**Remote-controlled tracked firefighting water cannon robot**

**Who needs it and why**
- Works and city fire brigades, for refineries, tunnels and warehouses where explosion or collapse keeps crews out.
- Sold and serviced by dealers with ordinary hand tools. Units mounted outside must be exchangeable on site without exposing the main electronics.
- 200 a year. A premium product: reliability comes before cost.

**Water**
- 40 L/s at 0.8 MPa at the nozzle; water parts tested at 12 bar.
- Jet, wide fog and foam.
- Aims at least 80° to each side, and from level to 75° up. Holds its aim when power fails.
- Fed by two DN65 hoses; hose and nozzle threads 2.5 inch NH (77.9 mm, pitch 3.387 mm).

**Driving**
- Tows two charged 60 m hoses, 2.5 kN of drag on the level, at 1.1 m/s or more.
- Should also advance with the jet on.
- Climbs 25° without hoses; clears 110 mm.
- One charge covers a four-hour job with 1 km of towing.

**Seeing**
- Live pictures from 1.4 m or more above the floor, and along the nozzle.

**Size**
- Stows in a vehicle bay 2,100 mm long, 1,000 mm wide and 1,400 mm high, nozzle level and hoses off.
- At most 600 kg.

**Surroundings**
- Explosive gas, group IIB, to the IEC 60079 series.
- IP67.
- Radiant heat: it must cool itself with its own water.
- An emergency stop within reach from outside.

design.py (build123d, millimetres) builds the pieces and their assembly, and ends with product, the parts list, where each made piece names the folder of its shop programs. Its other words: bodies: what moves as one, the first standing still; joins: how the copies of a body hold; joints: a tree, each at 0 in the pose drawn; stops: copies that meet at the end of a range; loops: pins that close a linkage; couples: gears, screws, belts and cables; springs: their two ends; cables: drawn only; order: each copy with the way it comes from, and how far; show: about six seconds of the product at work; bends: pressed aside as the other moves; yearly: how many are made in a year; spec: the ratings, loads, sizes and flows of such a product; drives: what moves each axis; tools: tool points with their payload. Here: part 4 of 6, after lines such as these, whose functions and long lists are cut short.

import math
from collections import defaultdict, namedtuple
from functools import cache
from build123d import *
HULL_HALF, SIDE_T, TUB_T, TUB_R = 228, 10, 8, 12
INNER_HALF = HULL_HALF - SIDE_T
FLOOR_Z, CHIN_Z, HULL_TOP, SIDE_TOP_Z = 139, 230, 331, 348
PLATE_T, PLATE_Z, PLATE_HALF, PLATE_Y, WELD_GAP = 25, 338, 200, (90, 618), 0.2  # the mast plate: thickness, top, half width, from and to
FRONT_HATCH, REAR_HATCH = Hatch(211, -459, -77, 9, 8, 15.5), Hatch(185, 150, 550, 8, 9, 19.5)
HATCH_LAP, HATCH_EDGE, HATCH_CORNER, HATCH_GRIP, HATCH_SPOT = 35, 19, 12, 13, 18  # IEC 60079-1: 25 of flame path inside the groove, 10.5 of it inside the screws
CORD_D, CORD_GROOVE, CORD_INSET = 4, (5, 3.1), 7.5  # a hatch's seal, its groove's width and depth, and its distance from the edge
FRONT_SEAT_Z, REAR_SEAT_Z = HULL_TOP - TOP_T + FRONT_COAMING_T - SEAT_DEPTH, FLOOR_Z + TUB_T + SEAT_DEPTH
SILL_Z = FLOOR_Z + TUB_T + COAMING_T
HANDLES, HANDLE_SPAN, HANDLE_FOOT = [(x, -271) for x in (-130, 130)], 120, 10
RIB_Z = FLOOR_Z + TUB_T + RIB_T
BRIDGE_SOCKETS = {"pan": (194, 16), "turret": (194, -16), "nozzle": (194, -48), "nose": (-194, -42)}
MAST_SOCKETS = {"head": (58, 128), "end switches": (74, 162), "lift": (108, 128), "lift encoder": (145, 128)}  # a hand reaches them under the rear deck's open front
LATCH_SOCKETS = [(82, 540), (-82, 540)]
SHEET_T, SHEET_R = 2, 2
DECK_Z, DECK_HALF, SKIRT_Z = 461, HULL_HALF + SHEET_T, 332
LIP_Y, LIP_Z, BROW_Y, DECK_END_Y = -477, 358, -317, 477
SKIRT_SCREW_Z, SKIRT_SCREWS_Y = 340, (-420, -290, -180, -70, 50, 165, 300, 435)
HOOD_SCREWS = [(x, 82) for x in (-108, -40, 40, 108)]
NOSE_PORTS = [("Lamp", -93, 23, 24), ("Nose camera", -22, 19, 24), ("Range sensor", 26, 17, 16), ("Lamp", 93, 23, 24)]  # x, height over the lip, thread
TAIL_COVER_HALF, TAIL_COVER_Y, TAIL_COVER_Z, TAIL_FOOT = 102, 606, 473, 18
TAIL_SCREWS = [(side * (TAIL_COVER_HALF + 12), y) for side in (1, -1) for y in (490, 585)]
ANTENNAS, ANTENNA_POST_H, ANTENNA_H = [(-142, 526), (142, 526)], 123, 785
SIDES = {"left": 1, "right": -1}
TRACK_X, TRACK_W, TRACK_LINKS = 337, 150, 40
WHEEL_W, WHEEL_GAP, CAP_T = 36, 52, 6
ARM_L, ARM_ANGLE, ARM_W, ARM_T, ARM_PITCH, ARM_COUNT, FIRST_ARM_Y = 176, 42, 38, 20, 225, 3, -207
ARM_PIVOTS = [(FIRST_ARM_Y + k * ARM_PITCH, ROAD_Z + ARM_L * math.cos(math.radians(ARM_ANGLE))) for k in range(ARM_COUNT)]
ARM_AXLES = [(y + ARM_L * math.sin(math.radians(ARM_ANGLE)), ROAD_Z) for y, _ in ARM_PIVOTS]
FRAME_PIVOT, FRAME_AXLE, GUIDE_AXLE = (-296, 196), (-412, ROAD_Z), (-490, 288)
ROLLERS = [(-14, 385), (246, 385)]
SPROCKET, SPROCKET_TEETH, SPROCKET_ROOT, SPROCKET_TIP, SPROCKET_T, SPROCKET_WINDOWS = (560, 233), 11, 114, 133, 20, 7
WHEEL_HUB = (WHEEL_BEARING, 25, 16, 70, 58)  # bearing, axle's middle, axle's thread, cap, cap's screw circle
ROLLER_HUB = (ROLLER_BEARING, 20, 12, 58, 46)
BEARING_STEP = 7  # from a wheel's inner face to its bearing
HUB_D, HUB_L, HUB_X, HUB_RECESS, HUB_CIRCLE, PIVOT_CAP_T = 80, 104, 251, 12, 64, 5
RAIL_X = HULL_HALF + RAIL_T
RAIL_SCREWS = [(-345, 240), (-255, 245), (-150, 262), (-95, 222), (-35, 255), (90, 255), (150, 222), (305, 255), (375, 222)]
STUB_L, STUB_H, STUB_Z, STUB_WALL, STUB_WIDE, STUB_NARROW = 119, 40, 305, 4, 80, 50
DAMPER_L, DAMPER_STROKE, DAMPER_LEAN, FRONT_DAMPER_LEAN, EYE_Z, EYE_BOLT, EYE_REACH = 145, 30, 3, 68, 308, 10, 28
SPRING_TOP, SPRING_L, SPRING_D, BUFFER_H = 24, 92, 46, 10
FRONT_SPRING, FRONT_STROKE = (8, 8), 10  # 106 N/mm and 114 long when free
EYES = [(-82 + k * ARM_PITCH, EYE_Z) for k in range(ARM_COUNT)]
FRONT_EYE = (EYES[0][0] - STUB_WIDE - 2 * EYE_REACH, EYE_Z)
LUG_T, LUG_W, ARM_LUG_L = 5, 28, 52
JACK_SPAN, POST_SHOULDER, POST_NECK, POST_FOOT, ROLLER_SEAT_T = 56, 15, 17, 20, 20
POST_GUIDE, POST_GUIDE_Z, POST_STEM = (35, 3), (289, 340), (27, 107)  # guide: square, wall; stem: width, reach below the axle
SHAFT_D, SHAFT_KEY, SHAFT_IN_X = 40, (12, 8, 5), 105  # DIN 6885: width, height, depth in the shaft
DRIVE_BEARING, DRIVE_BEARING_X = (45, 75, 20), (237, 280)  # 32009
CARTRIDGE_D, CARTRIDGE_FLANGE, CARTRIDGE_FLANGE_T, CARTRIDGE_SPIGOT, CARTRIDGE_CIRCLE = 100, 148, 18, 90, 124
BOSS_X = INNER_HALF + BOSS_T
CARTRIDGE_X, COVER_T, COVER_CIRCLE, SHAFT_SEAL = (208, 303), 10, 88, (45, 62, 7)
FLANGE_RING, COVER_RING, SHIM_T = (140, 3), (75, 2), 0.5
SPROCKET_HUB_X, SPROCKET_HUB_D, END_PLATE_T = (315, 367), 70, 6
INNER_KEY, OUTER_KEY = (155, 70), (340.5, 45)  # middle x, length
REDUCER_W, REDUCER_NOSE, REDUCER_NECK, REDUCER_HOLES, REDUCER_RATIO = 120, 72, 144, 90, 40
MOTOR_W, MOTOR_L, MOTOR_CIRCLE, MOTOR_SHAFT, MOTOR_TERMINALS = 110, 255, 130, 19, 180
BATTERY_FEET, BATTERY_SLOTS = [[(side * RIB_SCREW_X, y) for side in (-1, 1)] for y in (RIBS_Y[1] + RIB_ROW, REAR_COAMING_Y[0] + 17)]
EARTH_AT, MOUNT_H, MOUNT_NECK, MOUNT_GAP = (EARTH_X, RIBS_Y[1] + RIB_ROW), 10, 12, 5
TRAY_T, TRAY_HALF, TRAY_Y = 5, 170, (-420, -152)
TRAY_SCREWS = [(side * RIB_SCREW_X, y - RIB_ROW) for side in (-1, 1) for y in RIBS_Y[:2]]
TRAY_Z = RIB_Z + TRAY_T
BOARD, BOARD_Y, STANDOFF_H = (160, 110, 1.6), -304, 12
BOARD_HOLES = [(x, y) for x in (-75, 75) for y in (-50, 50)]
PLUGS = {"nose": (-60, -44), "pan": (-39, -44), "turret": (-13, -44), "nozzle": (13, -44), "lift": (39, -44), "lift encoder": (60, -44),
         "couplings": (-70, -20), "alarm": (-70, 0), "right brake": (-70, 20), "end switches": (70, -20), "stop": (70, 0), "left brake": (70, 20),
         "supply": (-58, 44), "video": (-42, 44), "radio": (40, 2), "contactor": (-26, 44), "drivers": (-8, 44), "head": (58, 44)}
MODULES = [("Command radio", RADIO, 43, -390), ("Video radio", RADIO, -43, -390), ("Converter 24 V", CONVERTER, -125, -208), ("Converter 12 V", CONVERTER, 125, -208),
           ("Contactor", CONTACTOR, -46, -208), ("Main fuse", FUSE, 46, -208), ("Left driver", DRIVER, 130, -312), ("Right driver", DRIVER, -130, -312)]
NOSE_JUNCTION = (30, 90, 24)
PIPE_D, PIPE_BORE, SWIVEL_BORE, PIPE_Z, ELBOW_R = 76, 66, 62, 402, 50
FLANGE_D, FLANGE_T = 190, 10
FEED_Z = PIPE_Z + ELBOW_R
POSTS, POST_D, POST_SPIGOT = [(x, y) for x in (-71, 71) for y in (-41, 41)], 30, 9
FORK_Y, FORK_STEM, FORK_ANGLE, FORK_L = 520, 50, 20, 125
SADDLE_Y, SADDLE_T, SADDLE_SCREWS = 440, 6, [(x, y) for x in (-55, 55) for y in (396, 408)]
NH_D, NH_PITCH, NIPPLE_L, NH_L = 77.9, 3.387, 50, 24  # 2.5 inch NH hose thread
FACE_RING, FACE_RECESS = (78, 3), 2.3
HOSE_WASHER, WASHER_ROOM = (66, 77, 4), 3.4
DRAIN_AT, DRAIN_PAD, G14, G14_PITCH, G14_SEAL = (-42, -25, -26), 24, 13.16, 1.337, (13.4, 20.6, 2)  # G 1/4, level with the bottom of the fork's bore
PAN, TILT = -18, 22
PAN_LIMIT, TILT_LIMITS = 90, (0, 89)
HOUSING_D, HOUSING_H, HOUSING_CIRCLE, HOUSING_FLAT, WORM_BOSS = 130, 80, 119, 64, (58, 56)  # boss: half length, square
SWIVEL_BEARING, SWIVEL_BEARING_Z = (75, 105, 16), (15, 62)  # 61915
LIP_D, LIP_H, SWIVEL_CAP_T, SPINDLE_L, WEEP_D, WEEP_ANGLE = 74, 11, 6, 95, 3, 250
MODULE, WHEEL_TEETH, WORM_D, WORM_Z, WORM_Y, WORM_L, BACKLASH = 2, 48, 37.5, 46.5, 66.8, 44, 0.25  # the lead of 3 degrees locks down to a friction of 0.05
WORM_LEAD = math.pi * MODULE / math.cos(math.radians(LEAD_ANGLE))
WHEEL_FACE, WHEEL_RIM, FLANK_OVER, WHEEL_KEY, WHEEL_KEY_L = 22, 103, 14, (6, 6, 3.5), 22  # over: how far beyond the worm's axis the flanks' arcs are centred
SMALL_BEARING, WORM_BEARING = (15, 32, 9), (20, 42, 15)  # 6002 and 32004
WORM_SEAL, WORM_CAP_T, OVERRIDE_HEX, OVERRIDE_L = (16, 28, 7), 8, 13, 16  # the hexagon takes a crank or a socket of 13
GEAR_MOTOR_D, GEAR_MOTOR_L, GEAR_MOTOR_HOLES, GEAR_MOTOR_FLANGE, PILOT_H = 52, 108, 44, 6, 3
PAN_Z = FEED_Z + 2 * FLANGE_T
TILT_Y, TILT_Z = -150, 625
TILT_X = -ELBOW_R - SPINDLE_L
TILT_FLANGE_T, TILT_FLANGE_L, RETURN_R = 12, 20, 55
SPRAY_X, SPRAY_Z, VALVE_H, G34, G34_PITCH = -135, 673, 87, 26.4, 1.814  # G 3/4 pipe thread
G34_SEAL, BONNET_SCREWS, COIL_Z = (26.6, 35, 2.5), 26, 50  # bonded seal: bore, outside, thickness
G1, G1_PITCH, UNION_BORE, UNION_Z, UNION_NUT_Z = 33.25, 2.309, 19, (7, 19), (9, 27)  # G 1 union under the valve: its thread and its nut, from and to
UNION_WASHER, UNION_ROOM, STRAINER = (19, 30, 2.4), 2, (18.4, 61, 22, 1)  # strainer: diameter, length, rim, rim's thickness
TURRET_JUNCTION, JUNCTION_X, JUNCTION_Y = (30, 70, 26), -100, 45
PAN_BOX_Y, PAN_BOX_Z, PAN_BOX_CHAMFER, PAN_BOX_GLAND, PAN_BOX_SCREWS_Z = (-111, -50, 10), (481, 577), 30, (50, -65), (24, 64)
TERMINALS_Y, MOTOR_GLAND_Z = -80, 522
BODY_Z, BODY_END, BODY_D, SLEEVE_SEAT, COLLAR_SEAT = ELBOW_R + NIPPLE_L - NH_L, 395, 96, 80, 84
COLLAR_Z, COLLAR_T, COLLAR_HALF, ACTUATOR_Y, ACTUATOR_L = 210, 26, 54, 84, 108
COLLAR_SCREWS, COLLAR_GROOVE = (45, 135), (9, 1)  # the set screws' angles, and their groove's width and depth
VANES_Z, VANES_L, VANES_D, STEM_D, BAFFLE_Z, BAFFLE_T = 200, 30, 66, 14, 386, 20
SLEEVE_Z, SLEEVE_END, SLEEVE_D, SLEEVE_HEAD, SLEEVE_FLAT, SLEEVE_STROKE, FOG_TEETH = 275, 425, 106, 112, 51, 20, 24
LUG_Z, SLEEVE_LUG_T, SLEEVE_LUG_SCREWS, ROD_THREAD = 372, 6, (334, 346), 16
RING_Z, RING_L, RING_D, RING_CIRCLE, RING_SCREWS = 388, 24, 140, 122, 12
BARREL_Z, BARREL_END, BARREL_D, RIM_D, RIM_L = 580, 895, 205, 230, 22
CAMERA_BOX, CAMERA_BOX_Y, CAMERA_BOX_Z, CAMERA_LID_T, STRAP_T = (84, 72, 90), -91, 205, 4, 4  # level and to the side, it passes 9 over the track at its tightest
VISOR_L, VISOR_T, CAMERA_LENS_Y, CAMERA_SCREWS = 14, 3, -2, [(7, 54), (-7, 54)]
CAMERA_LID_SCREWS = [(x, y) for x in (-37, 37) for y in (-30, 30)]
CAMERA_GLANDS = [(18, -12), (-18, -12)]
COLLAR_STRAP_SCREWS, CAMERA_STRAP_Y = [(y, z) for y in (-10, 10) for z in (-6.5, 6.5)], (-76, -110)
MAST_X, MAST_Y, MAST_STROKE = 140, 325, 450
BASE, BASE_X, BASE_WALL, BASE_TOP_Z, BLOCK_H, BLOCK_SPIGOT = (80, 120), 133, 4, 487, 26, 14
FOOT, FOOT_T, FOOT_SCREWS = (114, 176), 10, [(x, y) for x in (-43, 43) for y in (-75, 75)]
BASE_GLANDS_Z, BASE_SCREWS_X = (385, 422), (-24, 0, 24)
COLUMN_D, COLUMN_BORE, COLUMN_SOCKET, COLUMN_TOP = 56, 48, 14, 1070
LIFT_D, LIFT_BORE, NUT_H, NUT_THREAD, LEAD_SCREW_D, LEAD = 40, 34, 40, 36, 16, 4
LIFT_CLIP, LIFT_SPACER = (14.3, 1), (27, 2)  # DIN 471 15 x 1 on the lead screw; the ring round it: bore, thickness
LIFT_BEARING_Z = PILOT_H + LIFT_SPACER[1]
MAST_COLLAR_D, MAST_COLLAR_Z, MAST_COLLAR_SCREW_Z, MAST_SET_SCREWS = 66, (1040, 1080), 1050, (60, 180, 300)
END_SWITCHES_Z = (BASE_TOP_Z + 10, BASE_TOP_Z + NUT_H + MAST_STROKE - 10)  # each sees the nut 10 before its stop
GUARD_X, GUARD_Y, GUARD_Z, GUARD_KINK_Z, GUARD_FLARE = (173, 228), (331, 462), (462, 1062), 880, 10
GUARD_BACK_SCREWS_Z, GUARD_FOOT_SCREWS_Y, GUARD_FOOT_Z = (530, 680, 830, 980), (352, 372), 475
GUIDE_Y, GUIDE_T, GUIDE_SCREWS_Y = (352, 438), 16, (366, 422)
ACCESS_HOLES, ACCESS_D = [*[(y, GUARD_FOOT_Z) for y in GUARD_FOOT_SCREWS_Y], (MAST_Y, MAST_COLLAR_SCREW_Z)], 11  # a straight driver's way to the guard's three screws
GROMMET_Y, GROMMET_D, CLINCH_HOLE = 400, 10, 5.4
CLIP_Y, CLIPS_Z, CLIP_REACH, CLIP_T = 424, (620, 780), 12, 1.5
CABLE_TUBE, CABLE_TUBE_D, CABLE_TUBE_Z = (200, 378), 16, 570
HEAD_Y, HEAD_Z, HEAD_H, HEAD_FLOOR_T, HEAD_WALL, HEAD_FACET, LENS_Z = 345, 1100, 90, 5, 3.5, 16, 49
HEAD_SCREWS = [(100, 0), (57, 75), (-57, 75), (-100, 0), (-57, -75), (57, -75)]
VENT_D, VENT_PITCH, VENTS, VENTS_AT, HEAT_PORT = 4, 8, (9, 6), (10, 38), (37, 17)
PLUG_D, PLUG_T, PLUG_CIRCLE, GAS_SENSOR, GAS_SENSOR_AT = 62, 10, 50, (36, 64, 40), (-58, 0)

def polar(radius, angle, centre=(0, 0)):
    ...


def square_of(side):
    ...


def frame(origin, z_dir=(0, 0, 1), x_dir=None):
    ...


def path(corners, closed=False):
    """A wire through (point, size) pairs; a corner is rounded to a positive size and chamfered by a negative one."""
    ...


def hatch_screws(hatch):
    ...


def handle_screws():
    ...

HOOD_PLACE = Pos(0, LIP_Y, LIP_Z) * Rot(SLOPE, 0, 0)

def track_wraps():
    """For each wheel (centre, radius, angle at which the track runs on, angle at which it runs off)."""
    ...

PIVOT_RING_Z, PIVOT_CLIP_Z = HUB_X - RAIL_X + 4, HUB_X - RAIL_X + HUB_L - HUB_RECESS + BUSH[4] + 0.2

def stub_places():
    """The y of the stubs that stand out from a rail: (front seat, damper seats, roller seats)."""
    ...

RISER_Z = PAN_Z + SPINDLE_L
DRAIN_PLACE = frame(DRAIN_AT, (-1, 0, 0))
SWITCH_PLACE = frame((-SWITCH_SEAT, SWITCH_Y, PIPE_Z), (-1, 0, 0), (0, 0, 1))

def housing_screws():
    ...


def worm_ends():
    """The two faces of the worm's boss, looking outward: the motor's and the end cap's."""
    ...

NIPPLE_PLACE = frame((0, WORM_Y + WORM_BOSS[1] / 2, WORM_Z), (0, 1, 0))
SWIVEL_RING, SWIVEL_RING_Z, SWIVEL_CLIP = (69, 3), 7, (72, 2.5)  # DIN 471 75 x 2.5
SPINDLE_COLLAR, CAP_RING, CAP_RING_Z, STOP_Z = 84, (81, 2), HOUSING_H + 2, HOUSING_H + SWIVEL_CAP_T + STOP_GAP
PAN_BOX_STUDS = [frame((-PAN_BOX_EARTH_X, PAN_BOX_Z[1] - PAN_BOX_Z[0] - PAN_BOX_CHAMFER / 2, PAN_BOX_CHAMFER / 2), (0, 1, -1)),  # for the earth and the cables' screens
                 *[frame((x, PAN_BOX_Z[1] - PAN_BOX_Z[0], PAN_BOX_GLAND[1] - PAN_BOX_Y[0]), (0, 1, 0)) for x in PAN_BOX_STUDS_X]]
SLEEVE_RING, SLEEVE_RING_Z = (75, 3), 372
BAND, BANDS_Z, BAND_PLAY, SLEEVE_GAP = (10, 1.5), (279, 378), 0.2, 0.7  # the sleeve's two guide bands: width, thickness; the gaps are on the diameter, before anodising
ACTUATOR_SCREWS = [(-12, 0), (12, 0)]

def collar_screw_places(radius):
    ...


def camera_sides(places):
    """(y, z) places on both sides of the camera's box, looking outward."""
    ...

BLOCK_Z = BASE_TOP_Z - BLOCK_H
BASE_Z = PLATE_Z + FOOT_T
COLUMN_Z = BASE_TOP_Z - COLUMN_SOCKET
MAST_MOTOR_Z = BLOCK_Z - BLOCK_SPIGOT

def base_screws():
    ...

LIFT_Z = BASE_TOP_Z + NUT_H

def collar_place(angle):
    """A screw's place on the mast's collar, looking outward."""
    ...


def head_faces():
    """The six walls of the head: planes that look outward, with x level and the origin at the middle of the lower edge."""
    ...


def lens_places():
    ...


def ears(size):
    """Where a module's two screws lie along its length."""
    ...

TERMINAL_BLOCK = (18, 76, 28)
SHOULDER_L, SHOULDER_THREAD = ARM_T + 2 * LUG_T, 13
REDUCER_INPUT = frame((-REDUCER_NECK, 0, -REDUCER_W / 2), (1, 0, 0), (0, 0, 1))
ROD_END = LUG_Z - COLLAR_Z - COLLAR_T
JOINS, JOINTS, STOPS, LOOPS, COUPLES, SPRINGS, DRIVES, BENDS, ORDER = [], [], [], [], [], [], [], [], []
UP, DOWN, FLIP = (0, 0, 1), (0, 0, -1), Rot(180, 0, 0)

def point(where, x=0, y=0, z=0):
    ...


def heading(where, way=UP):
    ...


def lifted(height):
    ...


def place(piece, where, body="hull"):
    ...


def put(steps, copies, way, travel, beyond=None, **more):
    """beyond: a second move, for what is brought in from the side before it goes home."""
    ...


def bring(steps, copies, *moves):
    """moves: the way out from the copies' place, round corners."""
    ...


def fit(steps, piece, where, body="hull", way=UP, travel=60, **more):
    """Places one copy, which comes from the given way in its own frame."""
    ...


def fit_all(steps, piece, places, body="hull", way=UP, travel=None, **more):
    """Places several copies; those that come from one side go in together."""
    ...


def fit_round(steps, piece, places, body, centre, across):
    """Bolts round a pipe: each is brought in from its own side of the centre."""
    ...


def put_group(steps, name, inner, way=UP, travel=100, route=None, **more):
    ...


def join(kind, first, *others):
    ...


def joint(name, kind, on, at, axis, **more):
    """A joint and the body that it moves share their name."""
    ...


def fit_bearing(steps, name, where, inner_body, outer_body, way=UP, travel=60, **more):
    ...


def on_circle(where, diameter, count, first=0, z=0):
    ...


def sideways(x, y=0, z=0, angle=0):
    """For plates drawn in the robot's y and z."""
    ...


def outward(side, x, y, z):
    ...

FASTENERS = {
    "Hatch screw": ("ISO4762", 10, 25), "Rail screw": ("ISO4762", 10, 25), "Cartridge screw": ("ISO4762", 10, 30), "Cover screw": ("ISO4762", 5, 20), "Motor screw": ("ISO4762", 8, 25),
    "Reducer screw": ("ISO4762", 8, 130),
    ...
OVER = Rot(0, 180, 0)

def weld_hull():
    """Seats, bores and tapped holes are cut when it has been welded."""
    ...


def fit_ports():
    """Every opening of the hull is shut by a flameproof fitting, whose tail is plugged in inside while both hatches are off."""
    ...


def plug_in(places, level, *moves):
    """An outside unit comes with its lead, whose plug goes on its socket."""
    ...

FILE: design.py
def build_drive(name, side):
    """Shaft, cartridge and sprocket outside the hull. Reducer and motor go in from below, and come out that way with everything else in place."""
    turns = joint(f"{name} track", "hinge", "hull", (side * TRACK_X, *SPROCKET), (1, 0, 0))
    spins = joint(f"{name} rotor", "hinge", "hull", (side * (INNER_HALF - REDUCER_W / 2), *SPROCKET), (0, 1, 0))
    axis, wall = outward(side, 0, *SPROCKET), outward(side, INNER_HALF, *SPROCKET)
    steps = []
    # The tapered bearings come apart: the inner cup is pressed into the bare cartridge and both cones onto the shaft, which then drops in; the outer cup goes in last
    seats, rotor = [axis * lifted(x) for x in DRIVE_BEARING_X], []
    cartridge = fit(steps, "Cartridge", axis)
    join("press", cartridge, fit(steps, "Drive bearing outer ring", seats[0], travel=75))
    shaft = fit(rotor, "Output shaft", axis, turns)
    join("press", shaft, *[fit(rotor, "Drive bearing inner ring", seat, turns, way, 170) for seat, way in zip(seats, (DOWN, UP))])
    put_group(steps, f"{name} shaft", rotor, (side, 0, 0), 210)
    join("press", cartridge, fit(steps, "Drive bearing outer ring", seats[1], travel=95))
    cover, sealed = axis * lifted(CARTRIDGE_X[1]), []
    fit(steps, "Bearing shim", axis * lifted(DRIVE_BEARING_X[1] + DRIVE_BEARING[2]), travel=75)
    fit(steps, "Cover ring", cover * lifted(-0.4 * COVER_RING[1]), travel=75)
    fit(steps, "Flange ring", axis * lifted(BOSS_X + FACE_RECESS / 2), way=DOWN, travel=145)
    join("press", fit(sealed, "Seal cover", cover), fit(sealed, "Shaft seal", cover * lifted(COVER_T - 2 - SHAFT_SEAL[2]), way=DOWN, travel=20))
    put_group(steps, f"{name} seal", sealed, (side, 0, 0), 70)
    fit_all(steps, "Cover screw", on_circle(cover, COVER_CIRCLE, 6, 30, COVER_T))
    for key, (middle, _) in (("Reducer key", INNER_KEY), ("Sprocket key", OUTER_KEY)):
        fit(steps, key, axis * frame((SHAFT_D / 2 - SHAFT_KEY[2], 0, middle), (1, 0, 0), (0, 1, 0)), turns, travel=15)
    put_group(ORDER, f"{name} cartridge", steps, (side, 0, 0), 150)
    fit_all(ORDER, "Cartridge screw", on_circle(axis, CARTRIDGE_CIRCLE, 6, z=BOSS_X + CARTRIDGE_FLANGE_T))

    flange, inward, out = wall * REDUCER_INPUT, (-side * (INNER_HALF - REDUCER_W / 2), 0, 0), (0, 0, -250)
    reducer = [place("Reducer case", wall), place("Reducer output", wall * lifted(4 - REDUCER_W), turns), place("Reducer input", flange, spins)]
    bring(ORDER, reducer, (-side * 115, 0, 0), (0, -115, 0), out)
    bring(ORDER, [place("Reducer screw", wall * Pos(x, y, -REDUCER_W) * FLIP) for x, y in square_of(REDUCER_HOLES)], (-side * 132, 0, 0), (0, -150, 0), out)
    motor = [place("Drive motor", flange * Rot(0, 0, 90 - 90 * side)), place("Drive rotor", flange, spins)]
    bring(ORDER, motor, (0, -41, 0), (0, 0, 10), inward, (0, 70, 0), out)
    bring(ORDER, [place("Motor screw", screw * FLIP) for screw in on_circle(flange, MOTOR_CIRCLE, 4, 45, -12)], (0, -275, 0), inward, (0, 150, 0), out)

    steps = []
    hub = fit(steps, "Sprocket hub", axis * lifted(SPROCKET_HUB_X[0]), turns)
    sprocket = fit(steps, "Sprocket", sideways(side * TRACK_X - SPROCKET_T / 2, *SPROCKET, track_wraps()[1][2]), turns)
    join("weld", hub, sprocket)
    put_group(ORDER, f"{name} sprocket", steps, (side, 0, 0), 60)
    fit(ORDER, "End plate", axis * lifted(SPROCKET_HUB_X[1]), turns)
    fit_all(ORDER, "Sprocket screw", [axis * lifted(SPROCKET_HUB_X[1] + END_PLATE_T)], turns)
    COUPLES.append({"follows": spins, "drive": turns, "ratio": side * REDUCER_RATIO, "between": [reducer[2], reducer[1]], "unit": True})
    # 6.4 N m x 40 x 0.9; the driver holds the peak to the reducer's 420, for 60 s. 100 rpm give 1.32 m/s, and both tracks pull 3.6 kN.
    DRIVES.append({"joint": turns, "by": motor, "rated": 230, "peak": 420, "speed": 600, "brake": True})
    return turns, sprocket


def build_twin(steps, name, kind, side, centre, carrier, body):
    """An axle pressed through its carrier, with a wheel on a double-row bearing at each end. Returns each wheel's joint and what runs on the track."""
    family, hub = ("Roller", ROLLER_HUB) if kind == "Roller" else ("Wheel", WHEEL_HUB)
    middle, wheels = outward(side, TRACK_X, *centre), []
    axle_copy = fit(steps, f"{family} axle", middle, body, travel=90)
    join("press", carrier, axle_copy)
    for half, turn in (("outer", Rot(0, 0, 0)), ("inner", FLIP)):
        face, inner = middle * turn * lifted(WHEEL_GAP / 2), []
        rolls = joint(f"{name} {half}", "hinge", body, point(middle), (1, 0, 0))
        runs = disc = fit(inner, kind if family == "Roller" else f"{kind} wheel", face, rolls)
        if family == "Wheel":
            runs = fit(inner, f"{kind} tyre", face, rolls)
            join("glue", disc, runs)  # a bonding agent holds the rubber to the rim
        join("press", disc, fit_bearing(inner, f"{family} bearing", face * lifted(BEARING_STEP), body, rolls, travel=40)[1])
        put_group(steps, rolls, inner, heading(face), 50)
        fit_all(steps, "Roller nut" if family == "Roller" else "Lock nut", [face * lifted(BEARING_STEP + hub[0][2])], body, travel=20)
        fit(steps, f"{family} cap", face * lifted(WHEEL_W), rolls, travel=25)
        fit_all(steps, "Cap screw", on_circle(face, hub[4], 4, 45, WHEEL_W + CAP_T), rolls)
        wheels.append((rolls, runs))
    return wheels


def fit_lugs(steps, piece, side, eye, angle, body):
    return [fit(steps, piece, sideways(side * TRACK_X + x, *eye, angle), body, way=(0, 0, way), travel=30) for way, x in ((1, ARM_T / 2), (-1, -ARM_T / 2 - LUG_T))]


def pin_eye(side, eye, body):
    outside = outward(side, TRACK_X + ARM_T / 2 + LUG_T, *eye)
    fit(ORDER, "Damper bolt", outside, body, travel=45)
    fit_all(ORDER, "Damper nut", [outside * lifted(-SHOULDER_L) * FLIP], body, travel=15)


def build_link(name, side, piece, pivot, angle, axles, eye, lean, lug_angle, rises):
    """A swing arm or the front frame, with its wheels and its damper. rises: the way it turns about x as its road wheel lifts."""
    unit, stroke = ("Front damper", FRONT_STROKE) if pivot == FRAME_PIVOT else ("Rear damper" if pivot == ARM_PIVOTS[-1] else "Damper", DAMPER_STROKE)
    foot, x = polar(DAMPER_L, -90 - lean, eye), side * TRACK_X
    a, b = math.dist(pivot, eye), math.dist(pivot, foot)
    opening = [math.degrees(math.acos((a * a + b * b - c * c) / (2 * a * b))) for c in (DAMPER_L, DAMPER_L - stroke)]
    swing = round(opening[0] - opening[1], 2)
    link = joint(name, "hinge", "hull", (x, *pivot), (rises, 0, 0), range=[0, swing])
    hangs = Pos(x, *eye) * Rot(-lean, 0, 0)
    case = joint(f"{name} damper", "hinge", "hull", point(hangs), (1, 0, 0))
    rod = joint(f"{name} rod", "slide", case, point(hangs), heading(hangs), range=[0, stroke])
    spring_seat = hangs * lifted(-SPRING_TOP - SPRING_L)
    damper = [place(unit, hangs, case), place(f"{unit} rod", hangs, rod), place(f"{unit} spring", spring_seat, case), place(f"{unit} buffer", spring_seat, rod)]
    put(ORDER, damper, heading(hangs, DOWN), 45)
    pin_eye(side, eye, "hull")
    LOOPS.append({"between": [rod, link], "at": [x, *foot], "axis": [1, 0, 0]})
    SPRINGS.append({"copy": damper[2], "from": [case, point(hangs, z=-SPRING_TOP)], "to": [rod, point(hangs, z=-SPRING_TOP - SPRING_L)]})
    STOPS.extend([{"joint": link, "at": 0, "between": damper[:2]}, {"joint": link, "at": swing, "between": [damper[0], damper[3]]}])

    steps, seat, wheels = [], outward(side, HUB_X, *pivot), []
    hub = fit(steps, "Pivot hub", seat, link)
    plate = fit(steps, piece, sideways(x - ARM_T / 2, *pivot, angle), link)
    join("weld", plate, hub, *fit_lugs(steps, "Arm lug", side, foot, lug_angle, link))
    join("press", hub, *fit_all(steps, "Pivot bush", [seat * lifted(HUB_RECESS) * FLIP, seat * lifted(HUB_L - HUB_RECESS)], link, travel=50))
    for kind, centre in axles:
        wheels += build_twin(steps, f"{name} {kind.lower()} wheel", kind, side, centre, plate, link)
    fit(ORDER, "Pivot seal", outward(side, RAIL_X + PIVOT_RING_Z, *pivot), travel=110)
    put_group(ORDER, name, steps, (side, 0, 0), 170, turn={"at": [x, *pivot], "axis": [rises, 0, 0], "angle": -20 if piece == "Swing arm" else -28})
    pin_eye(side, foot, link)
    clip = fit(ORDER, "Pivot circlip", outward(side, RAIL_X + PIVOT_CLIP_Z + 0.05, *pivot), travel=20)
    fit(ORDER, "Pivot cap", seat * lifted(HUB_L), link, travel=20)
    fit_all(ORDER, "Cap screw", on_circle(seat, HUB_CIRCLE, 4, 45, HUB_L + PIVOT_CAP_T), link)
    return clip, wheels


def build_running_gear(name, side, turns, sprocket):
    steps, (front, seats, rollers) = [], stub_places()
    rail = fit(steps, "Side rail", sideways(HULL_HALF if side > 0 else -RAIL_X))
    pins = fit_all(steps, "Pivot pin", [outward(side, RAIL_X, *pivot) for pivot in (*ARM_PIVOTS, FRAME_PIVOT)], travel=30)
    stubs = [fit(steps, piece, outward(side, RAIL_X, y, STUB_Z), travel=30) for piece, ys in (("Front seat", [front]), ("Damper seat", seats)) for y in ys]
    top = STUB_Z + STUB_H / 2
    shelves = fit_all(steps, "Roller seat", [frame((side * RAIL_X, y, top - ROLLER_SEAT_T), UP, (0, -side, 0)) for y in rollers], way=(0, 1, 0), travel=30)
    join("weld", rail, *pins, *stubs, *shelves)
    for shelf, y in zip(shelves, rollers):
        join("weld", shelf, fit(steps, "Post guide", Pos(side * TRACK_X, y, POST_GUIDE_Z[0])))
    for seat, eye, angle in zip([stubs[0], *stubs], [FRONT_EYE, *EYES], (0, 180, 180, 180)):
        join("weld", seat, *fit_lugs(steps, "Seat lug", side, eye, angle, "hull"))
    put_group(ORDER, f"{name} rail", steps, (side, 0, 0), 40)
    fit_all(ORDER, "Rail screw", [outward(side, RAIL_X, y, z) for y, z in RAIL_SCREWS])

    wheels = []
    for k, (y, z) in enumerate(ROLLERS, 1):
        steps, jacks = [], [Pos(side * TRACK_X, y + way * JACK_SPAN / 2) for way in (1, -1)]
        post = fit(steps, "Roller post", sideways(side * TRACK_X - ARM_T / 2, y, z))
        wheels += build_twin(steps, f"{name} roller {k}", "Roller", side, (y, z), post, "hull")
        fit_all(ORDER, "Jack rod", [jack * lifted(top - ROLLER_SEAT_T + FASTENERS["Jack rod"][2]) for jack in jacks], travel=25)
        for height in (top, z - POST_SHOULDER - POST_FOOT - FASTENERS["Jack nut"][2]):
            fit_all(ORDER, "Jack nut", [jack * lifted(height) for jack in jacks], travel=85)
        put_group(ORDER, f"{name} tensioner {k}", steps, UP, 130)
        fit_all(ORDER, "Jack nut", [jack * lifted(z - POST_SHOULDER) for jack in jacks], travel=60)

    links = [(f"{name} arm {k + 1}", side, "Swing arm", ARM_PIVOTS[k], ARM_ANGLE - 90, [("Road", ARM_AXLES[k])], EYES[k], DAMPER_LEAN, ARM_ANGLE - 180, 1) for k in range(ARM_COUNT)]
    links.append((f"{name} frame", side, "Front frame", FRAME_PIVOT, 0, [("Road", FRAME_AXLE), ("Guide", GUIDE_AXLE)], FRONT_EYE, FRONT_DAMPER_LEAN, -90, -1))
    clips = {}
    for pin, link in reversed(list(zip(pins, links))):
        clips[pin], more = build_link(*link)
        wheels += more
    for pin, clip in clips.items():
        join("snap", pin, clip)
    track = place("Track", sideways(side * TRACK_X))
    BENDS.extend([track, runs] for rolls, runs in wheels if "guide" in rolls)
    COUPLES.extend({"follows": rolls, "drive": turns, "between": [runs, sprocket], "belt": track} for rolls, runs in wheels)
    return track


def fit_hatch(name, hatch, seat):
    """The flame path is greased as the hatch is shut."""
    fit(ORDER, f"{name} hatch seal", seat * lifted(CORD_GROOVE[1] / 2))
    fit(ORDER, f"{name} hatch", seat)
    fit_all(ORDER, "Hatch screw", [seat * Pos(x, y, HATCH_GRIP) for x, y in hatch_screws(hatch)])


def fit_electrics():
    """The battery goes down through the front opening and slides back under the bridge; the tray then stands in the opening. Every lead inside is plugged in while both hatches are off."""
    bring(ORDER, [place("Grooved mount", Pos(x, y, SILL_Z)) for x, y in BATTERY_SLOTS], (0, 0, 12), (0, -350, 0), (0, 0, 200))
    bring(ORDER, [place("Battery", lifted(RIB_Z))], (0, -30, 0), (0, 0, 2), (0, -242, 0), (0, 0, 220))
    fit_all(ORDER, "Battery screw", [Pos(x, y, RIB_Z + 4) for x, y in BATTERY_FEET])
    fit_all(ORDER, "Earth screw", [Pos(*EARTH_AT, RIB_Z)])
    steps, top = [], lifted(TRAY_Z)
    tray = fit(steps, "Tray", top * lifted(-TRAY_T))
    join("press", tray, *fit_all(steps, "Standoff", [top * Pos(x, BOARD_Y + y, -TRAY_T) for x, y in BOARD_HOLES], travel=20))
    board = top * Pos(0, BOARD_Y, STANDOFF_H - TRAY_T)
    fit(steps, "Control board", board)
    fit_all(steps, "Board screw", [board * Pos(x, y, BOARD[2]) for x, y in BOARD_HOLES])
    for piece, size, x, y in MODULES:
        fit(steps, piece, top * Pos(x, y))
    fit_all(steps, "Module screw", [top * Pos(x, y + ear, 3) for _, size, x, y in MODULES for ear in ears(size)])
    put_group(ORDER, "control tray", steps, UP, 200)
    fit_all(ORDER, "Tray screw", [top * Pos(x, y) for x, y in TRAY_SCREWS])


def close_hull():
    top = FRONT_SEAT_Z + FRONT_HATCH.thickness
    fit_hatch("Rear", REAR_HATCH, lifted(REAR_SEAT_Z) * OVER)
    fit_hatch("Front", FRONT_HATCH, lifted(FRONT_SEAT_Z))
    fit_all(ORDER, "Handle", [Pos(x, y, top) for x, y in HANDLES], travel=20)
    fit_all(ORDER, "Foot screw", [Pos(x, y, top + HANDLE_FOOT) for x, y in handle_screws()], travel=55)


BRANCHES = [frame((*polar(FORK_L, 90 - side * FORK_ANGLE, (0, FORK_Y)), PIPE_Z), (*polar(1, 90 - side * FORK_ANGLE), 0), (*polar(1, 180 - side * FORK_ANGLE), 0)) for side in SIDES.values()]


def fit_feed_pipe():
    steps = []
    run = [fit(steps, "Feed flange", lifted(FEED_Z)), fit(steps, "Feed elbow", frame((0, 0, FEED_Z), DOWN, (0, 1, 0))), fit(steps, "Main pipe", frame((0, ELBOW_R, PIPE_Z), (0, 1, 0), (1, 0, 0))),
           fit(steps, "Inlet fork", Pos(0, FORK_Y, PIPE_Z), way=(0, 1, 0))]
    for a, b in zip(run, run[1:]):
        join("weld", a, b)
    join("weld", run[3], *fit_all(steps, "Hose nipple", BRANCHES, travel=30))
    join("weld", run[2], fit(steps, "Pipe saddle", Pos(0, SADDLE_Y, PLATE_Z), way=DOWN))
    join("weld", run[2], fit(steps, "Switch boss", SWITCH_PLACE))
    put_group(ORDER, "feed pipe", steps, UP, 150)
    fit_all(ORDER, "Saddle screw", [Pos(x, y, PLATE_Z + SADDLE_T) for x, y in SADDLE_SCREWS])
    for name, branch in zip(SIDES, BRANCHES):
        steps = []
        fit(steps, "Hose coupling", branch * lifted(NIPPLE_L - NH_L))
        fit(steps, "Hose washer", branch * lifted(NIPPLE_L + (WASHER_ROOM - HOSE_WASHER[2]) / 2), way=DOWN, travel=40)
        put_group(ORDER, f"{name} inlet", steps, heading(branch), 50)
    plug_in(LATCH_SOCKETS, PLATE_Z, (0, 0, 300))
    drain = Pos(0, FORK_Y, PIPE_Z) * DRAIN_PLACE
    fit(ORDER, "Drain seal", drain, travel=10)
    fit(ORDER, "Drain valve", drain * lifted(G14_SEAL[2]), travel=20)
    fit(ORDER, "Drain seal", SWITCH_PLACE, travel=10)
    fit(ORDER, "Pressure switch", SWITCH_PLACE * lifted(G14_SEAL[2]), travel=20)


def fit_gear_motor(steps, name, where, body, shaft_body):
    """where: its flange, with z along the shaft."""
    motor = [place(f"{name} motor", where, body), place(f"{name} motor shaft", where, shaft_body)]
    put(steps, motor, heading(where, DOWN), 40)
    fit_all(steps, "Worm screw", [where * Pos(x, y, -GEAR_MOTOR_FLANGE) * FLIP for x, y in square_of(GEAR_MOTOR_HOLES)], body)
    return motor


def fit_camera(steps, where, wall, body):
    """where: the outside of the wall."""
    fit(steps, "Camera", where * lifted(-wall), body, way=DOWN, travel=20)
    fit(steps, "Lens ring", where, body, travel=20)


def fit_mast():
    axis, base = Pos(MAST_X, MAST_Y), Pos(BASE_X, MAST_Y, BLOCK_Z)
    lift = joint("mast lift", "slide", "hull", point(axis, z=HEAD_Z), UP, range=[0, MAST_STROKE])
    turns = joint("lead screw", "hinge", "hull", point(axis, z=BLOCK_Z), UP)
    steps = []
    join("weld", fit(steps, "Mast foot", Pos(BASE_X, MAST_Y, PLATE_Z)), fit(steps, "Mast housing", base))
    fit_all(steps, "Gland", [base * frame((-8, -BASE[1] / 2, z - BLOCK_Z), (0, -1, 0)) for z in BASE_GLANDS_Z], travel=20)
    put_group(ORDER, "mast base", steps, UP, 130)
    fit_all(ORDER, "Foot screw", [Pos(BASE_X + x, MAST_Y + y, BASE_Z) for x, y in FOOT_SCREWS])

    steps, flange = [], axis * lifted(MAST_MOTOR_Z)
    block = fit(steps, "Mast block", base)
    join("weld", block, fit(steps, "Column", axis * lifted(COLUMN_Z)))
    screw_set = [place("Lead screw", flange, turns), place("Lead nut", axis * lifted(BASE_TOP_Z), lift)]
    put(steps, screw_set, UP, 640)
    join("press", screw_set[0], fit_bearing(steps, "Small bearing", flange * lifted(LIFT_BEARING_Z), turns, "hull", DOWN, 25)[0])
    join("snap", screw_set[0], fit(steps, "Lift circlip", flange * lifted(LIFT_BEARING_Z - LIFT_CLIP[1] - 0.05), turns, way=DOWN, travel=25))
    fit(steps, "Lift spacer", flange * lifted(PILOT_H), way=DOWN, travel=25)
    motor = fit_gear_motor(steps, "Lift", flange, "hull", turns)
    fit(steps, "Lift tube", axis * lifted(LIFT_Z), lift, travel=560)
    bush = fit(steps, "Guide bush", axis * lifted(COLUMN_TOP), travel=130)
    fit(steps, "Wiper", axis * lifted(COLUMN_TOP + 5), travel=30)
    collar = axis * lifted(MAST_COLLAR_Z[0])
    fit(steps, "Mast collar", collar)
    fit_all(steps, "Mast set screw", [collar * collar_place(angle) for angle in MAST_SET_SCREWS])
    fit_all(steps, "End switch", [axis * frame((0, COLUMN_D / 2, z), (0, 1, 0)) for z in END_SWITCHES_Z], travel=10)
    put_group(ORDER, "mast column", steps, UP, 130)
    fit_all(ORDER, "Bracket screw", [base * where for where in base_screws()])
    STOPS.extend([{"joint": lift, "at": 0, "between": screw_set}, {"joint": lift, "at": MAST_STROKE, "between": [screw_set[1], bush]}])
    COUPLES.append({"follows": turns, "drive": lift, "ratio": -360 / LEAD, "between": screw_set, "unit": True})
    DRIVES.append({"joint": lift, "by": motor, "rated": 900, "peak": 1500, "speed": 20, "brake": True})
    return lift, collar * collar_place(0)


def fit_skirt_screws(way):
    fit_all(ORDER, "Deck screw", [outward(side, DECK_HALF, y, SKIRT_SCREW_Z) for side in SIDES.values() for y in SKIRT_SCREWS_Y if way * y > 0])


def fit_rear_deck():
    fit(ORDER, "Rear deck", lifted(DECK_Z - SHEET_T), travel=780)
    fit_skirt_screws(1)
    fit(ORDER, "Tail cover", Pos(0, DECK_END_Y + 1, TAIL_COVER_Z - SHEET_T), travel=150)
    fit_all(ORDER, "Deck screw", [Pos(x, y, PLATE_Z + SHEET_T) for x, y in TAIL_SCREWS])
    fit_all(ORDER, "Antenna", [Pos(x, y, PLATE_Z + ANTENNA_POST_H) for x, y in ANTENNAS], travel=30)


NOSE_JUNCTION_PLACE = HOOD_PLACE * frame((0, HOOD_SCREWS[0][1], -SHEET_T), DOWN, (0, 1, 0))


def fit_front_deck():
    """It slides on from the front, between the tracks and under the monitor, when mast, monitor and nose are plugged in."""
    plug_in(MAST_SOCKETS.values(), PLATE_Z, (50, 0, 0), (0, -260, 0), (0, 0, 300))
    plug_in(BRIDGE_SOCKETS.values(), HULL_TOP, (0, -1000, 0))
    steps = []
    fit(steps, "Front deck", lifted(DECK_Z - SHEET_T))
    fit(steps, "Hood", HOOD_PLACE)
    fit_all(steps, "Panel screw", [HOOD_PLACE * Pos(x, y, -SHEET_T) * FLIP for x, y in HOOD_SCREWS[::3]])
    fit(steps, "Nose junction", NOSE_JUNCTION_PLACE, travel=20)
    fit_all(steps, "Cap screw", [NOSE_JUNCTION_PLACE * Pos(0, ear, 3) for ear in ears(NOSE_JUNCTION)])
    for piece, x, height, _ in NOSE_PORTS:
        fit(steps, piece, frame((x, LIP_Y, LIP_Z + height), (0, -1, 0)), travel=40)
    put_group(ORDER, "nose", steps, (0, -1, 0), 600)
    fit_skirt_screws(-1)

def fit_guard_and_head(lift, collar_screw):
    steps, middle, (inner, outer) = [], sum(GUARD_X) / 2, GUARD_X
    front = fit(steps, "Guard front", frame((middle, GUARD_Y[0], GUARD_Z[0]), (0, 1, 0), (-1, 0, 0)))
    join("weld", front, fit(steps, "Inner guard side", sideways(inner), way=DOWN), fit(steps, "Outer guard side", sideways(outer - SHEET_T)))
    fit_all(steps, "Grommet", [sideways(inner, GROMMET_Y, z) for z in END_SWITCHES_Z], way=DOWN, travel=10)
    clips = [sideways(inner + SHEET_T, CLIP_Y, z) for z in CLIPS_Z]
    fit_all(steps, "Cable clip", clips, travel=10)
    fit_all(steps, "Clip screw", [clip * lifted(-SHEET_T) * FLIP for clip in clips])
    fit_all(steps, "Clip nut", [clip * lifted(CLIP_T) for clip in clips], travel=10)
    put_group(ORDER, "guard", steps, (1, 0, 0), 60)
    fit_all(ORDER, "Guard bolt", [outward(1, inner + SHEET_T, y, GUARD_FOOT_Z) for y in GUARD_FOOT_SCREWS_Y], travel=70)
    fit_all(ORDER, "Collar bolt", [collar_screw * lifted(SHEET_T)], travel=70)
    fit_all(ORDER, "Blanking plug", [outward(1, outer, y, z) for y, z in ACCESS_HOLES], travel=10)
    fit(ORDER, "Tube guide", Pos(*CABLE_TUBE, GUARD_Z[1] - GUIDE_T))
    faces = [(1, outer), (-1, -inner)]
    fit_all(ORDER, "Cap screw", [outward(side, x, y, GUARD_Z[1] - GUIDE_T / 2) for side, x in faces for y in GUIDE_SCREWS_Y])
    steps, screws = [], [outward(side, x, GUARD_Y[1] - 12, z) for side, x in faces for z in GUARD_BACK_SCREWS_Z]
    back = fit(steps, "Guard back", frame((middle, GUARD_Y[1] + SHEET_T, GUARD_Z[0]), (0, -1, 0), (1, 0, 0)))
    join("press", back, *fit_all(steps, "Clinch nut", [screw * lifted(-2 * SHEET_T) * FLIP for screw in screws], travel=6))
    put_group(ORDER, "guard back", steps, (0, 1, 0), 30)
    fit_all(ORDER, "Guard screw", screws)

    steps, shell, floor, plug = [], [], Pos(MAST_X, HEAD_Y, HEAD_Z + HEAD_FLOOR_T), Pos(MAST_X, MAST_Y, HEAD_Z - PLUG_T)
    fit(steps, "Head floor", floor * lifted(-HEAD_FLOOR_T), lift)
    fit(steps, "Head plug", plug, lift, way=DOWN)
    fit_all(steps, "Plug screw", on_circle(plug, PLUG_CIRCLE, 4, 45, PLUG_T + HEAD_FLOOR_T), lift)
    fit(steps, "Cable tube", Pos(*CABLE_TUBE, CABLE_TUBE_Z), lift, way=DOWN)
    fit_all(steps, "Lock nut", [Pos(*CABLE_TUBE, HEAD_Z + HEAD_FLOOR_T)], lift, travel=20)
    fit(steps, "Head bracket", Pos(*CABLE_TUBE, HEAD_Z) * FLIP, lift, travel=540)
    fit_all(steps, "Lock nut", [Pos(*CABLE_TUBE, HEAD_Z - SHEET_T) * FLIP], lift, travel=540)
    fit(steps, "Gas sensor", floor * Pos(*GAS_SENSOR_AT), lift)
    fit_all(steps, "Module screw", [floor * Pos(GAS_SENSOR_AT[0], GAS_SENSOR_AT[1] + ear, 3) for ear in ears(GAS_SENSOR)], lift)
    fit(shell, "Camera head", floor, lift)
    for lens in lens_places():
        fit_camera(shell, floor * lens, HEAD_WALL, lift)
    fit(shell, "Heat sensor", floor * head_faces()[4].location * Pos(*HEAT_PORT), lift, travel=40)
    fit(shell, "Microphone", floor * lifted(HEAD_H), lift, travel=25)
    put_group(steps, "head shell", shell, UP, 60)
    fit_all(steps, "Cap screw", [floor * Pos(x, y, -HEAD_FLOOR_T) * FLIP for x, y in HEAD_SCREWS], lift)
    put_group(ORDER, "head", steps, UP, 540)
    fit_all(ORDER, "Panel screw", [plug * frame((side * LIFT_D / 2, 0, -5), (side, 0, 0)) for side in (1, -1)], lift)


PAN_SWIVEL = lifted(PAN_Z)
TURRET = Rot(0, 0, PAN)
TILT_SWIVEL = TURRET * frame((TILT_X, TILT_Y, TILT_Z), (1, 0, 0), (0, 1, 0))
NOZZLE = TURRET * Pos(0, TILT_Y, TILT_Z) * Rot(90 - TILT, 0, 0)
SPRAY_VALVE = TURRET * Pos(SPRAY_X, 0, SPRAY_Z + G34_SEAL[2])
VALVE_COIL = SPRAY_VALVE * frame((0, 52, COIL_Z), (0, 1, 0), DOWN)
JUNCTION = TURRET * frame((JUNCTION_X, JUNCTION_Y, TILT_Z), (0, 1, 0), UP)


def stack_spindle(steps, spindle, swivel, fixed, turning):
    """Cap, bearings, wheel and seal slide onto a spindle from its free end."""
    fit(steps, "Cap seal", swivel * lifted(CAP_RING_Z), turning, way=DOWN, travel=90)
    fit(steps, "Swivel cap", swivel * lifted(HOUSING_H), fixed, way=DOWN, travel=90)
    upper = fit_bearing(steps, "Swivel bearing", swivel * lifted(SWIVEL_BEARING_Z[1]), turning, fixed, DOWN, 70)
    fit_all(steps, "Wheel key", [swivel * frame((way * (SWIVEL_BEARING[0] / 2 - WHEEL_KEY[2]), 0, WORM_Z), (way, 0, 0), (0, 1, 0)) for way in (1, -1)], turning, travel=12)
    gear = fit(steps, "Worm wheel", swivel * lifted(SWIVEL_BEARING_Z[0] + SWIVEL_BEARING[2]), turning, way=DOWN, travel=55)
    lower = fit_bearing(steps, "Swivel bearing", swivel * lifted(SWIVEL_BEARING_Z[0]), turning, fixed, DOWN, 40)
    join("press", spindle, upper[0], lower[0])
    join("snap", spindle, fit(steps, "Swivel circlip", swivel * lifted(SWIVEL_BEARING_Z[0] - SWIVEL_CLIP[1] - 0.03), turning, way=DOWN, travel=25))
    fit(steps, "Swivel seal", swivel * lifted(SWIVEL_RING_Z), turning, way=DOWN, travel=15)
    return gear


def fit_worm_drive(steps, name, swivel, fixed, turning, gear, sense, across):
    """Closes a swivel, and gives it its worm and motor. sense: 1 if the joint turns about the swivel's z."""
    # The spindle turns freely until its worm is in, which brings each bolt out from under the bend
    fit_round(steps, "Swivel bolt", on_circle(swivel, HOUSING_CIRCLE, 6, 30, HOUSING_H + SWIVEL_CAP_T), fixed, swivel, across)
    axis, (motor_end, cap_end) = swivel * frame((0, WORM_Y, WORM_Z), (1, 0, 0), (0, -1, 0)), [swivel * end for end in worm_ends()]
    spins, inner = joint(f"{name.lower()} worm", "hinge", fixed, point(axis), heading(axis)), []
    worm = fit(steps, "Worm", axis, spins, way=DOWN, travel=150, lead=WORM_LEAD, at=point(axis))
    for end in (motor_end, cap_end):
        join("press", worm, fit_bearing(steps, "Worm bearing", end * lifted(-PILOT_H - WORM_BEARING[2]), spins, fixed, travel=50)[0])
    # The flanges of swivel cap, motor and worm cap are laid in flange sealant; the film isn't drawn
    motor = fit_gear_motor(steps, name, axis * lifted(-WORM_BOSS[0]), fixed, spins)
    fit(steps, "Grease nipple", swivel * NIPPLE_PLACE, fixed, travel=15)
    fit(steps, "Worm shim", cap_end * lifted(-PILOT_H), fixed, travel=35)
    join("press", fit(inner, "Worm cap", cap_end, fixed), fit(inner, "Worm seal", cap_end * lifted(WORM_CAP_T - 2 - WORM_SEAL[2]), fixed, way=DOWN, travel=15))
    put_group(steps, f"{name.lower()} worm cap", inner, heading(cap_end), 35)
    fit_all(steps, "Worm cap screw", [cap_end * Pos(x, y, WORM_CAP_T) for x, y in square_of(GEAR_MOTOR_HOLES)], fixed)
    COUPLES.append({"follows": spins, "drive": turning, "ratio": sense * WHEEL_TEETH, "between": [worm, gear]})
    return motor


def fit_monitor():
    pan = joint("pan", "hinge", "hull", point(PAN_SWIVEL), UP, range=[-PAN_LIMIT - PAN, PAN_LIMIT - PAN])
    tilt = joint("tilt", "hinge", pan, point(NOZZLE), heading(TURRET, (-1, 0, 0)), range=[limit - TILT for limit in TILT_LIMITS])
    steps, flange, seal = [], lifted(PAN_Z - FLANGE_T), lifted(FACE_RECESS / 2)
    fit(ORDER, "Face seal", lifted(FEED_Z + FLANGE_T - FACE_RECESS) * seal, travel=20)
    fit(steps, "Swivel housing", PAN_SWIVEL)
    fit(steps, "Face seal", PAN_SWIVEL * seal, way=DOWN, travel=20)
    fit(steps, "Monitor flange", flange, way=DOWN)
    fit_all(steps, "Housing screw", [flange * Pos(x, y, 6.5) * FLIP for x, y in housing_screws()], travel=25)
    put_group(ORDER, "pan housing", steps, UP, 40)
    fit_all(ORDER, "Flange bolt", [Pos(x, y, PAN_Z) for x, y in POSTS])

    turret, gearbox, steps = [], [], []
    spindle = fit(turret, "Spindle", PAN_SWIVEL, pan)
    stop = fit(turret, "Pan stop", TURRET * lifted(PAN_Z + STOP_Z), pan, travel=20)
    waterway = fit(turret, "Waterway", TURRET * lifted(RISER_Z), pan)
    join("weld", spindle, stop, waterway)
    join("weld", waterway, fit(turret, "Tilt flange", TILT_SWIVEL, pan, travel=30))
    pan_gear = stack_spindle(turret, spindle, PAN_SWIVEL, "hull", pan)
    spindle = fit(steps, "Spindle", TILT_SWIVEL, tilt)
    stop = fit(steps, "Tilt stop", TILT_SWIVEL * lifted(STOP_Z) * Rot(0, 0, sum(TILT_LIMITS) / 2 - TILT), tilt, travel=20)
    elbow = fit(steps, "Outlet elbow", NOZZLE * frame((-ELBOW_R, 0, 0), (1, 0, 0), UP), tilt)
    join("weld", spindle, stop, elbow)
    join("weld", elbow, fit(steps, "Hose nipple", NOZZLE * lifted(ELBOW_R), tilt))
    tilt_gear = stack_spindle(steps, spindle, TILT_SWIVEL, pan, tilt)
    fit(gearbox, "Swivel housing", TILT_SWIVEL, pan)
    put_group(gearbox, "outlet", steps, heading(TILT_SWIVEL), 100)
    tilt_motor = fit_worm_drive(gearbox, "Tilt", TILT_SWIVEL, pan, tilt, tilt_gear, -1, (0, 0, 150))
    fit(gearbox, "Face seal", TILT_SWIVEL * seal, pan, way=DOWN, travel=20)
    put_group(turret, "tilt gearbox", gearbox, heading(TILT_SWIVEL), 20)
    fit_all(turret, "Tilt bolt", [TILT_SWIVEL * Pos(x, y, -TILT_FLANGE_T) * FLIP for x, y in housing_screws()], pan)
    put_group(ORDER, "turret", turret, UP, 100)
    pan_motor = fit_worm_drive(ORDER, "Pan", PAN_SWIVEL, "hull", pan, pan_gear, 1, (260, 0, 0))
    DRIVES.append({"joint": pan, "by": pan_motor, "rated": 51, "peak": 100, "speed": 23.5, "brake": True})
    DRIVES.append({"joint": tilt, "by": tilt_motor, "rated": 109, "peak": 160, "speed": 10, "brake": True})

    fit(ORDER, "Spray seal", SPRAY_VALVE * lifted(-G34_SEAL[2]), pan, travel=10)
    fit(ORDER, "Spray nipple", SPRAY_VALVE, pan, travel=20)
    fit(ORDER, "Spray strainer", SPRAY_VALVE * lifted(UNION_Z[1]), pan, travel=70)
    fit(ORDER, "Union washer", SPRAY_VALVE * lifted(UNION_Z[1] + (UNION_ROOM - UNION_WASHER[2]) / 2), pan, travel=10)
    put(ORDER, [place("Spray valve", SPRAY_VALVE, pan), place("Valve coil", VALVE_COIL, pan), place("Valve nut", SPRAY_VALVE, pan)], UP, 40)
    fit(ORDER, "Spray seal", SPRAY_VALVE * lifted(VALVE_H), pan, travel=10)
    for piece in ("Spray head", "Spray sleeve", "Spray cap"):
        fit(ORDER, piece, SPRAY_VALVE * lifted(VALVE_H + G34_SEAL[2]), pan, travel=90)
    fit(ORDER, "Turret junction", JUNCTION, pan, travel=20)
    fit_all(ORDER, "Module screw", [JUNCTION * Pos(0, ear, 3) for ear in ears(TURRET_JUNCTION)], pan)

    terminals = Pos(0, TERMINALS_Y, PAN_Z) * Rot(0, 0, 90)
    fit(ORDER, "Terminal block", terminals, way=(-1, 0, 0), travel=30)
    fit_all(ORDER, "Module screw", [terminals * Pos(0, ear, 3) for ear in ears(TERMINAL_BLOCK)])
    steps, entries = [], [Pos(*PAN_BOX_GLAND, PAN_BOX_Z[1]), outward(-1, HOUSING_FLAT + SHEET_T, TERMINALS_Y, MOTOR_GLAND_Z)]
    box = frame((0, PAN_BOX_Y[0], PAN_BOX_Z[0]), (0, 1, 0), (-1, 0, 0))
    fit(steps, "Pan box", box)
    fit_all(steps, "Clip screw", [box * stud for stud in PAN_BOX_STUDS])
    fit_all(steps, "Clip nut", [box * stud * lifted(-SHEET_T) * FLIP for stud in PAN_BOX_STUDS], travel=10)
    fit_all(steps, "Gland", entries, travel=20)
    fit_all(steps, "Lock nut", [entry * lifted(-SHEET_T) * FLIP for entry in entries], travel=12)
    put_group(ORDER, "pan box", steps, (0, -1, 0), 110)
    fit_all(ORDER, "Panel screw", [outward(side, HOUSING_FLAT + SHEET_T, 0, PAN_Z + z) for side in SIDES.values() for z in PAN_BOX_SCREWS_Z])
    return tilt


CAMERA_BOX_PLACE = NOZZLE * Pos(0, CAMERA_BOX_Y, CAMERA_BOX_Z)


def fit_nozzle(tilt):
    slides = joint("nozzle sleeve", "slide", tilt, point(NOZZLE, z=SLEEVE_Z), heading(NOZZLE), range=[-SLEEVE_STROKE, 0])
    steps, inner, along = [], [], lambda z: NOZZLE * lifted(z)
    body = fit(steps, "Nozzle body", NOZZLE, tilt)
    vanes = fit(inner, "Stream vanes", along(VANES_Z), tilt)
    fit(inner, "Baffle stem", NOZZLE, tilt)
    fit_all(inner, "Stem nut", [along(VANES_Z) * FLIP], tilt, travel=25)
    put_group(steps, "stem", inner, heading(NOZZLE, DOWN), 360)
    join("press", body, vanes)
    fit(steps, "Hose washer", along(ELBOW_R + NIPPLE_L + (WASHER_ROOM - HOSE_WASHER[2]) / 2), tilt, way=DOWN, travel=40)
    fit(steps, "Baffle", along(BAFFLE_Z), tilt)
    fit_all(steps, "Stem nut", [along(BAFFLE_Z + BAFFLE_T)], tilt, travel=25)
    fit(steps, "Nozzle collar", along(COLLAR_Z), tilt, travel=220)
    middle, mount = along(COLLAR_Z + COLLAR_T / 2), NOZZLE * Pos(0, ACTUATOR_Y, COLLAR_Z + COLLAR_T)
    steps.append({"put": [place("Guide band", along(z), tilt) for z in BANDS_Z], "in_place": "opened"})
    fit(steps, "Sleeve seal", along(SLEEVE_RING_Z), tilt)
    actuator = [place("Actuator", mount, tilt), place("Actuator rod", mount, slides)]
    put(steps, actuator, heading(NOZZLE, (0, 1, 0)), 60)
    fit_all(steps, "Actuator screw", [mount * Pos(x, y, -COLLAR_T) * FLIP for x, y in ACTUATOR_SCREWS], tilt)
    inner = []
    fit(inner, "Nozzle sleeve", NOZZLE, slides)
    fit(inner, "Sleeve lug", NOZZLE * frame((0, SLEEVE_FLAT, LUG_Z + SLEEVE_LUG_T), (0, 1, 0), (-1, 0, 0)), slides)
    fit_all(inner, "Cap screw", [NOZZLE * frame((0, SLEEVE_FLAT + SLEEVE_LUG_T, z), (0, 1, 0)) for z in SLEEVE_LUG_SCREWS], slides)
    put_group(steps, "sleeve", inner, heading(NOZZLE), 160)
    fit_all(steps, "Rod nut", [mount * lifted(ROD_END + SLEEVE_LUG_T)], slides, travel=20)
    STOPS.extend({"joint": slides, "at": end, "between": actuator} for end in (-SLEEVE_STROKE, 0))
    DRIVES.append({"joint": slides, "by": actuator, "rated": 400, "peak": 500, "speed": 5, "brake": True})

    # The body is screwed home on its washer with a pin spanner; then the collar is turned level and locked, and only then does the camera go on
    put_group(ORDER, "nozzle", steps, heading(NOZZLE), 130)
    head = COLLAR_SEAT / 2 - COLLAR_GROOVE[1] + FASTENERS["Collar set screw"][2]
    fit_all(ORDER, "Collar set screw", [along(COLLAR_Z) * where for where in collar_screw_places(head)], tilt, travel=22)

    inner, lid = [], CAMERA_BOX_PLACE * lifted(-CAMERA_LID_T)
    fit(inner, "Camera box", CAMERA_BOX_PLACE, tilt)
    fit_camera(inner, CAMERA_BOX_PLACE * Pos(0, CAMERA_LENS_Y, CAMERA_BOX[2]), 4, tilt)
    fit_all(inner, "Panel screw", [CAMERA_BOX_PLACE * where for where in camera_sides(CAMERA_SCREWS)], tilt)
    fit(inner, "Camera lid", lid, tilt, way=DOWN)
    fit_all(inner, "Cap screw", [lid * Pos(x, y) * FLIP for x, y in CAMERA_LID_SCREWS], tilt)
    fit_all(inner, "Gland", [lid * Pos(x, y) * FLIP for x, y in CAMERA_GLANDS], tilt, travel=20)
    for side in SIDES.values():
        fit(ORDER, "Camera strap", middle * frame((side * COLLAR_HALF, 0, 0), (side, 0, 0), (0, 0, side)), tilt, travel=30)
        fit_all(ORDER, "Bracket screw", [middle * frame((side * (COLLAR_HALF + STRAP_T), y, z), (side, 0, 0)) for y, z in COLLAR_STRAP_SCREWS], tilt)
    put_group(ORDER, "nozzle camera", inner, heading(NOZZLE, (0, -1, 0)), 90)
    fit_all(ORDER, "Bracket screw", [middle * frame((side * (CAMERA_BOX[0] / 2 + STRAP_T), y, 0), (side, 0, 0)) for side in SIDES.values() for y in CAMERA_STRAP_Y], tilt)

    steps, flange = [], along(RING_Z + RING_L)
    cone, barrel = fit(steps, "Foam cone", flange, slides), fit(steps, "Barrel", along(BARREL_Z), slides)
    join("weld", cone, barrel)
    join("glue", barrel, fit(steps, "Barrel rim", along(BARREL_Z), slides, way=DOWN, travel=200), fit(steps, "Barrel rim", along(BARREL_END - RIM_L), slides))
    fit(steps, "Clamp ring", along(RING_Z), slides, way=DOWN)
    fit_all(steps, "Panel screw", on_circle(flange, RING_CIRCLE, RING_SCREWS, 15, SHEET_T), slides)
    put_group(ORDER, "foam tube", steps, heading(NOZZLE), 60)
    # The foam tube comes off with these three screws, and the sleeve then gives the full fog
    fit_all(ORDER, "Ring set screw", [along(RING_Z + RING_L / 2) * frame((*polar(RING_D / 2, angle), 0), (*polar(1, angle), 0)) for angle in (30, 150, 270)], slides)


weld_hull()
fit_ports()
TRACK_DRIVES = {name: build_drive(name, side) for name, side in SIDES.items()}
fit_electrics()
close_hull()
fit_feed_pipe()
MAST = fit_mast()
fit_rear_deck()
TRACKS = [build_running_gear(name, side, *TRACK_DRIVES[name]) for name, side in SIDES.items()]
ORDER.append({"put": TRACKS, "in_place": "threaded"})
fit_guard_and_head(*MAST)
fit_nozzle(fit_monitor())
fit_front_deck()


# ================================================================ cables

CABLES, PLUS, EARTH, SHEATH, MOTOR_LEAD, CONDUIT = [], "red rubber", "green rubber", "black rubber", "#e8781e rubber", "white plastic"


def bent(diameter, corners, body="hull"):
    """The (body, point, direction) of a run from corner to corner, with bends of a little over three diameters."""
    line, through = path([(corner, 3.2 * diameter if 0 < k < len(corners) - 1 else 0) for k, corner in enumerate(corners)]), []
    for edge in line.order_edges():
        for end in (0, 1):
            if not through or math.dist(through[-1][1], edge @ end) > 2:
                through.append((body, tuple(edge @ end), edge % end))
    return through


def hang(diameter, finish, *points):
    """A cable through (body, point, direction)."""
    CABLES.append({"d": diameter, "finish": finish, "through": [[body, [round(v, 2) for v in at], [round(v, 3) for v in Vector(way).normalized()]] for body, at, way in points]})


def lay(diameter, finish, *corners, body="hull"):
    hang(diameter, finish, *bent(diameter, corners, body))


def rise(start, level, *rest):
    """Up from start to a level, and along it through (x, y) places."""
    return [start, *[(*at[:2], level) for at in (start, *rest)]]


def arch(start, level, *rest):
    """The same, and then upright to the last point."""
    return [*rise(start, level, *rest), rest[-1]]


def plug(name, across=0):
    return PLUGS[name][0] + across, BOARD_Y + PLUGS[name][1], TRAY_Z - TRAY_T + STANDOFF_H + BOARD[2]


def socket(module, across, along=0):
    _, size, x, y = next(row for row in MODULES if row[0] == module)
    return x + across, y + along, TRAY_Z + size[2]
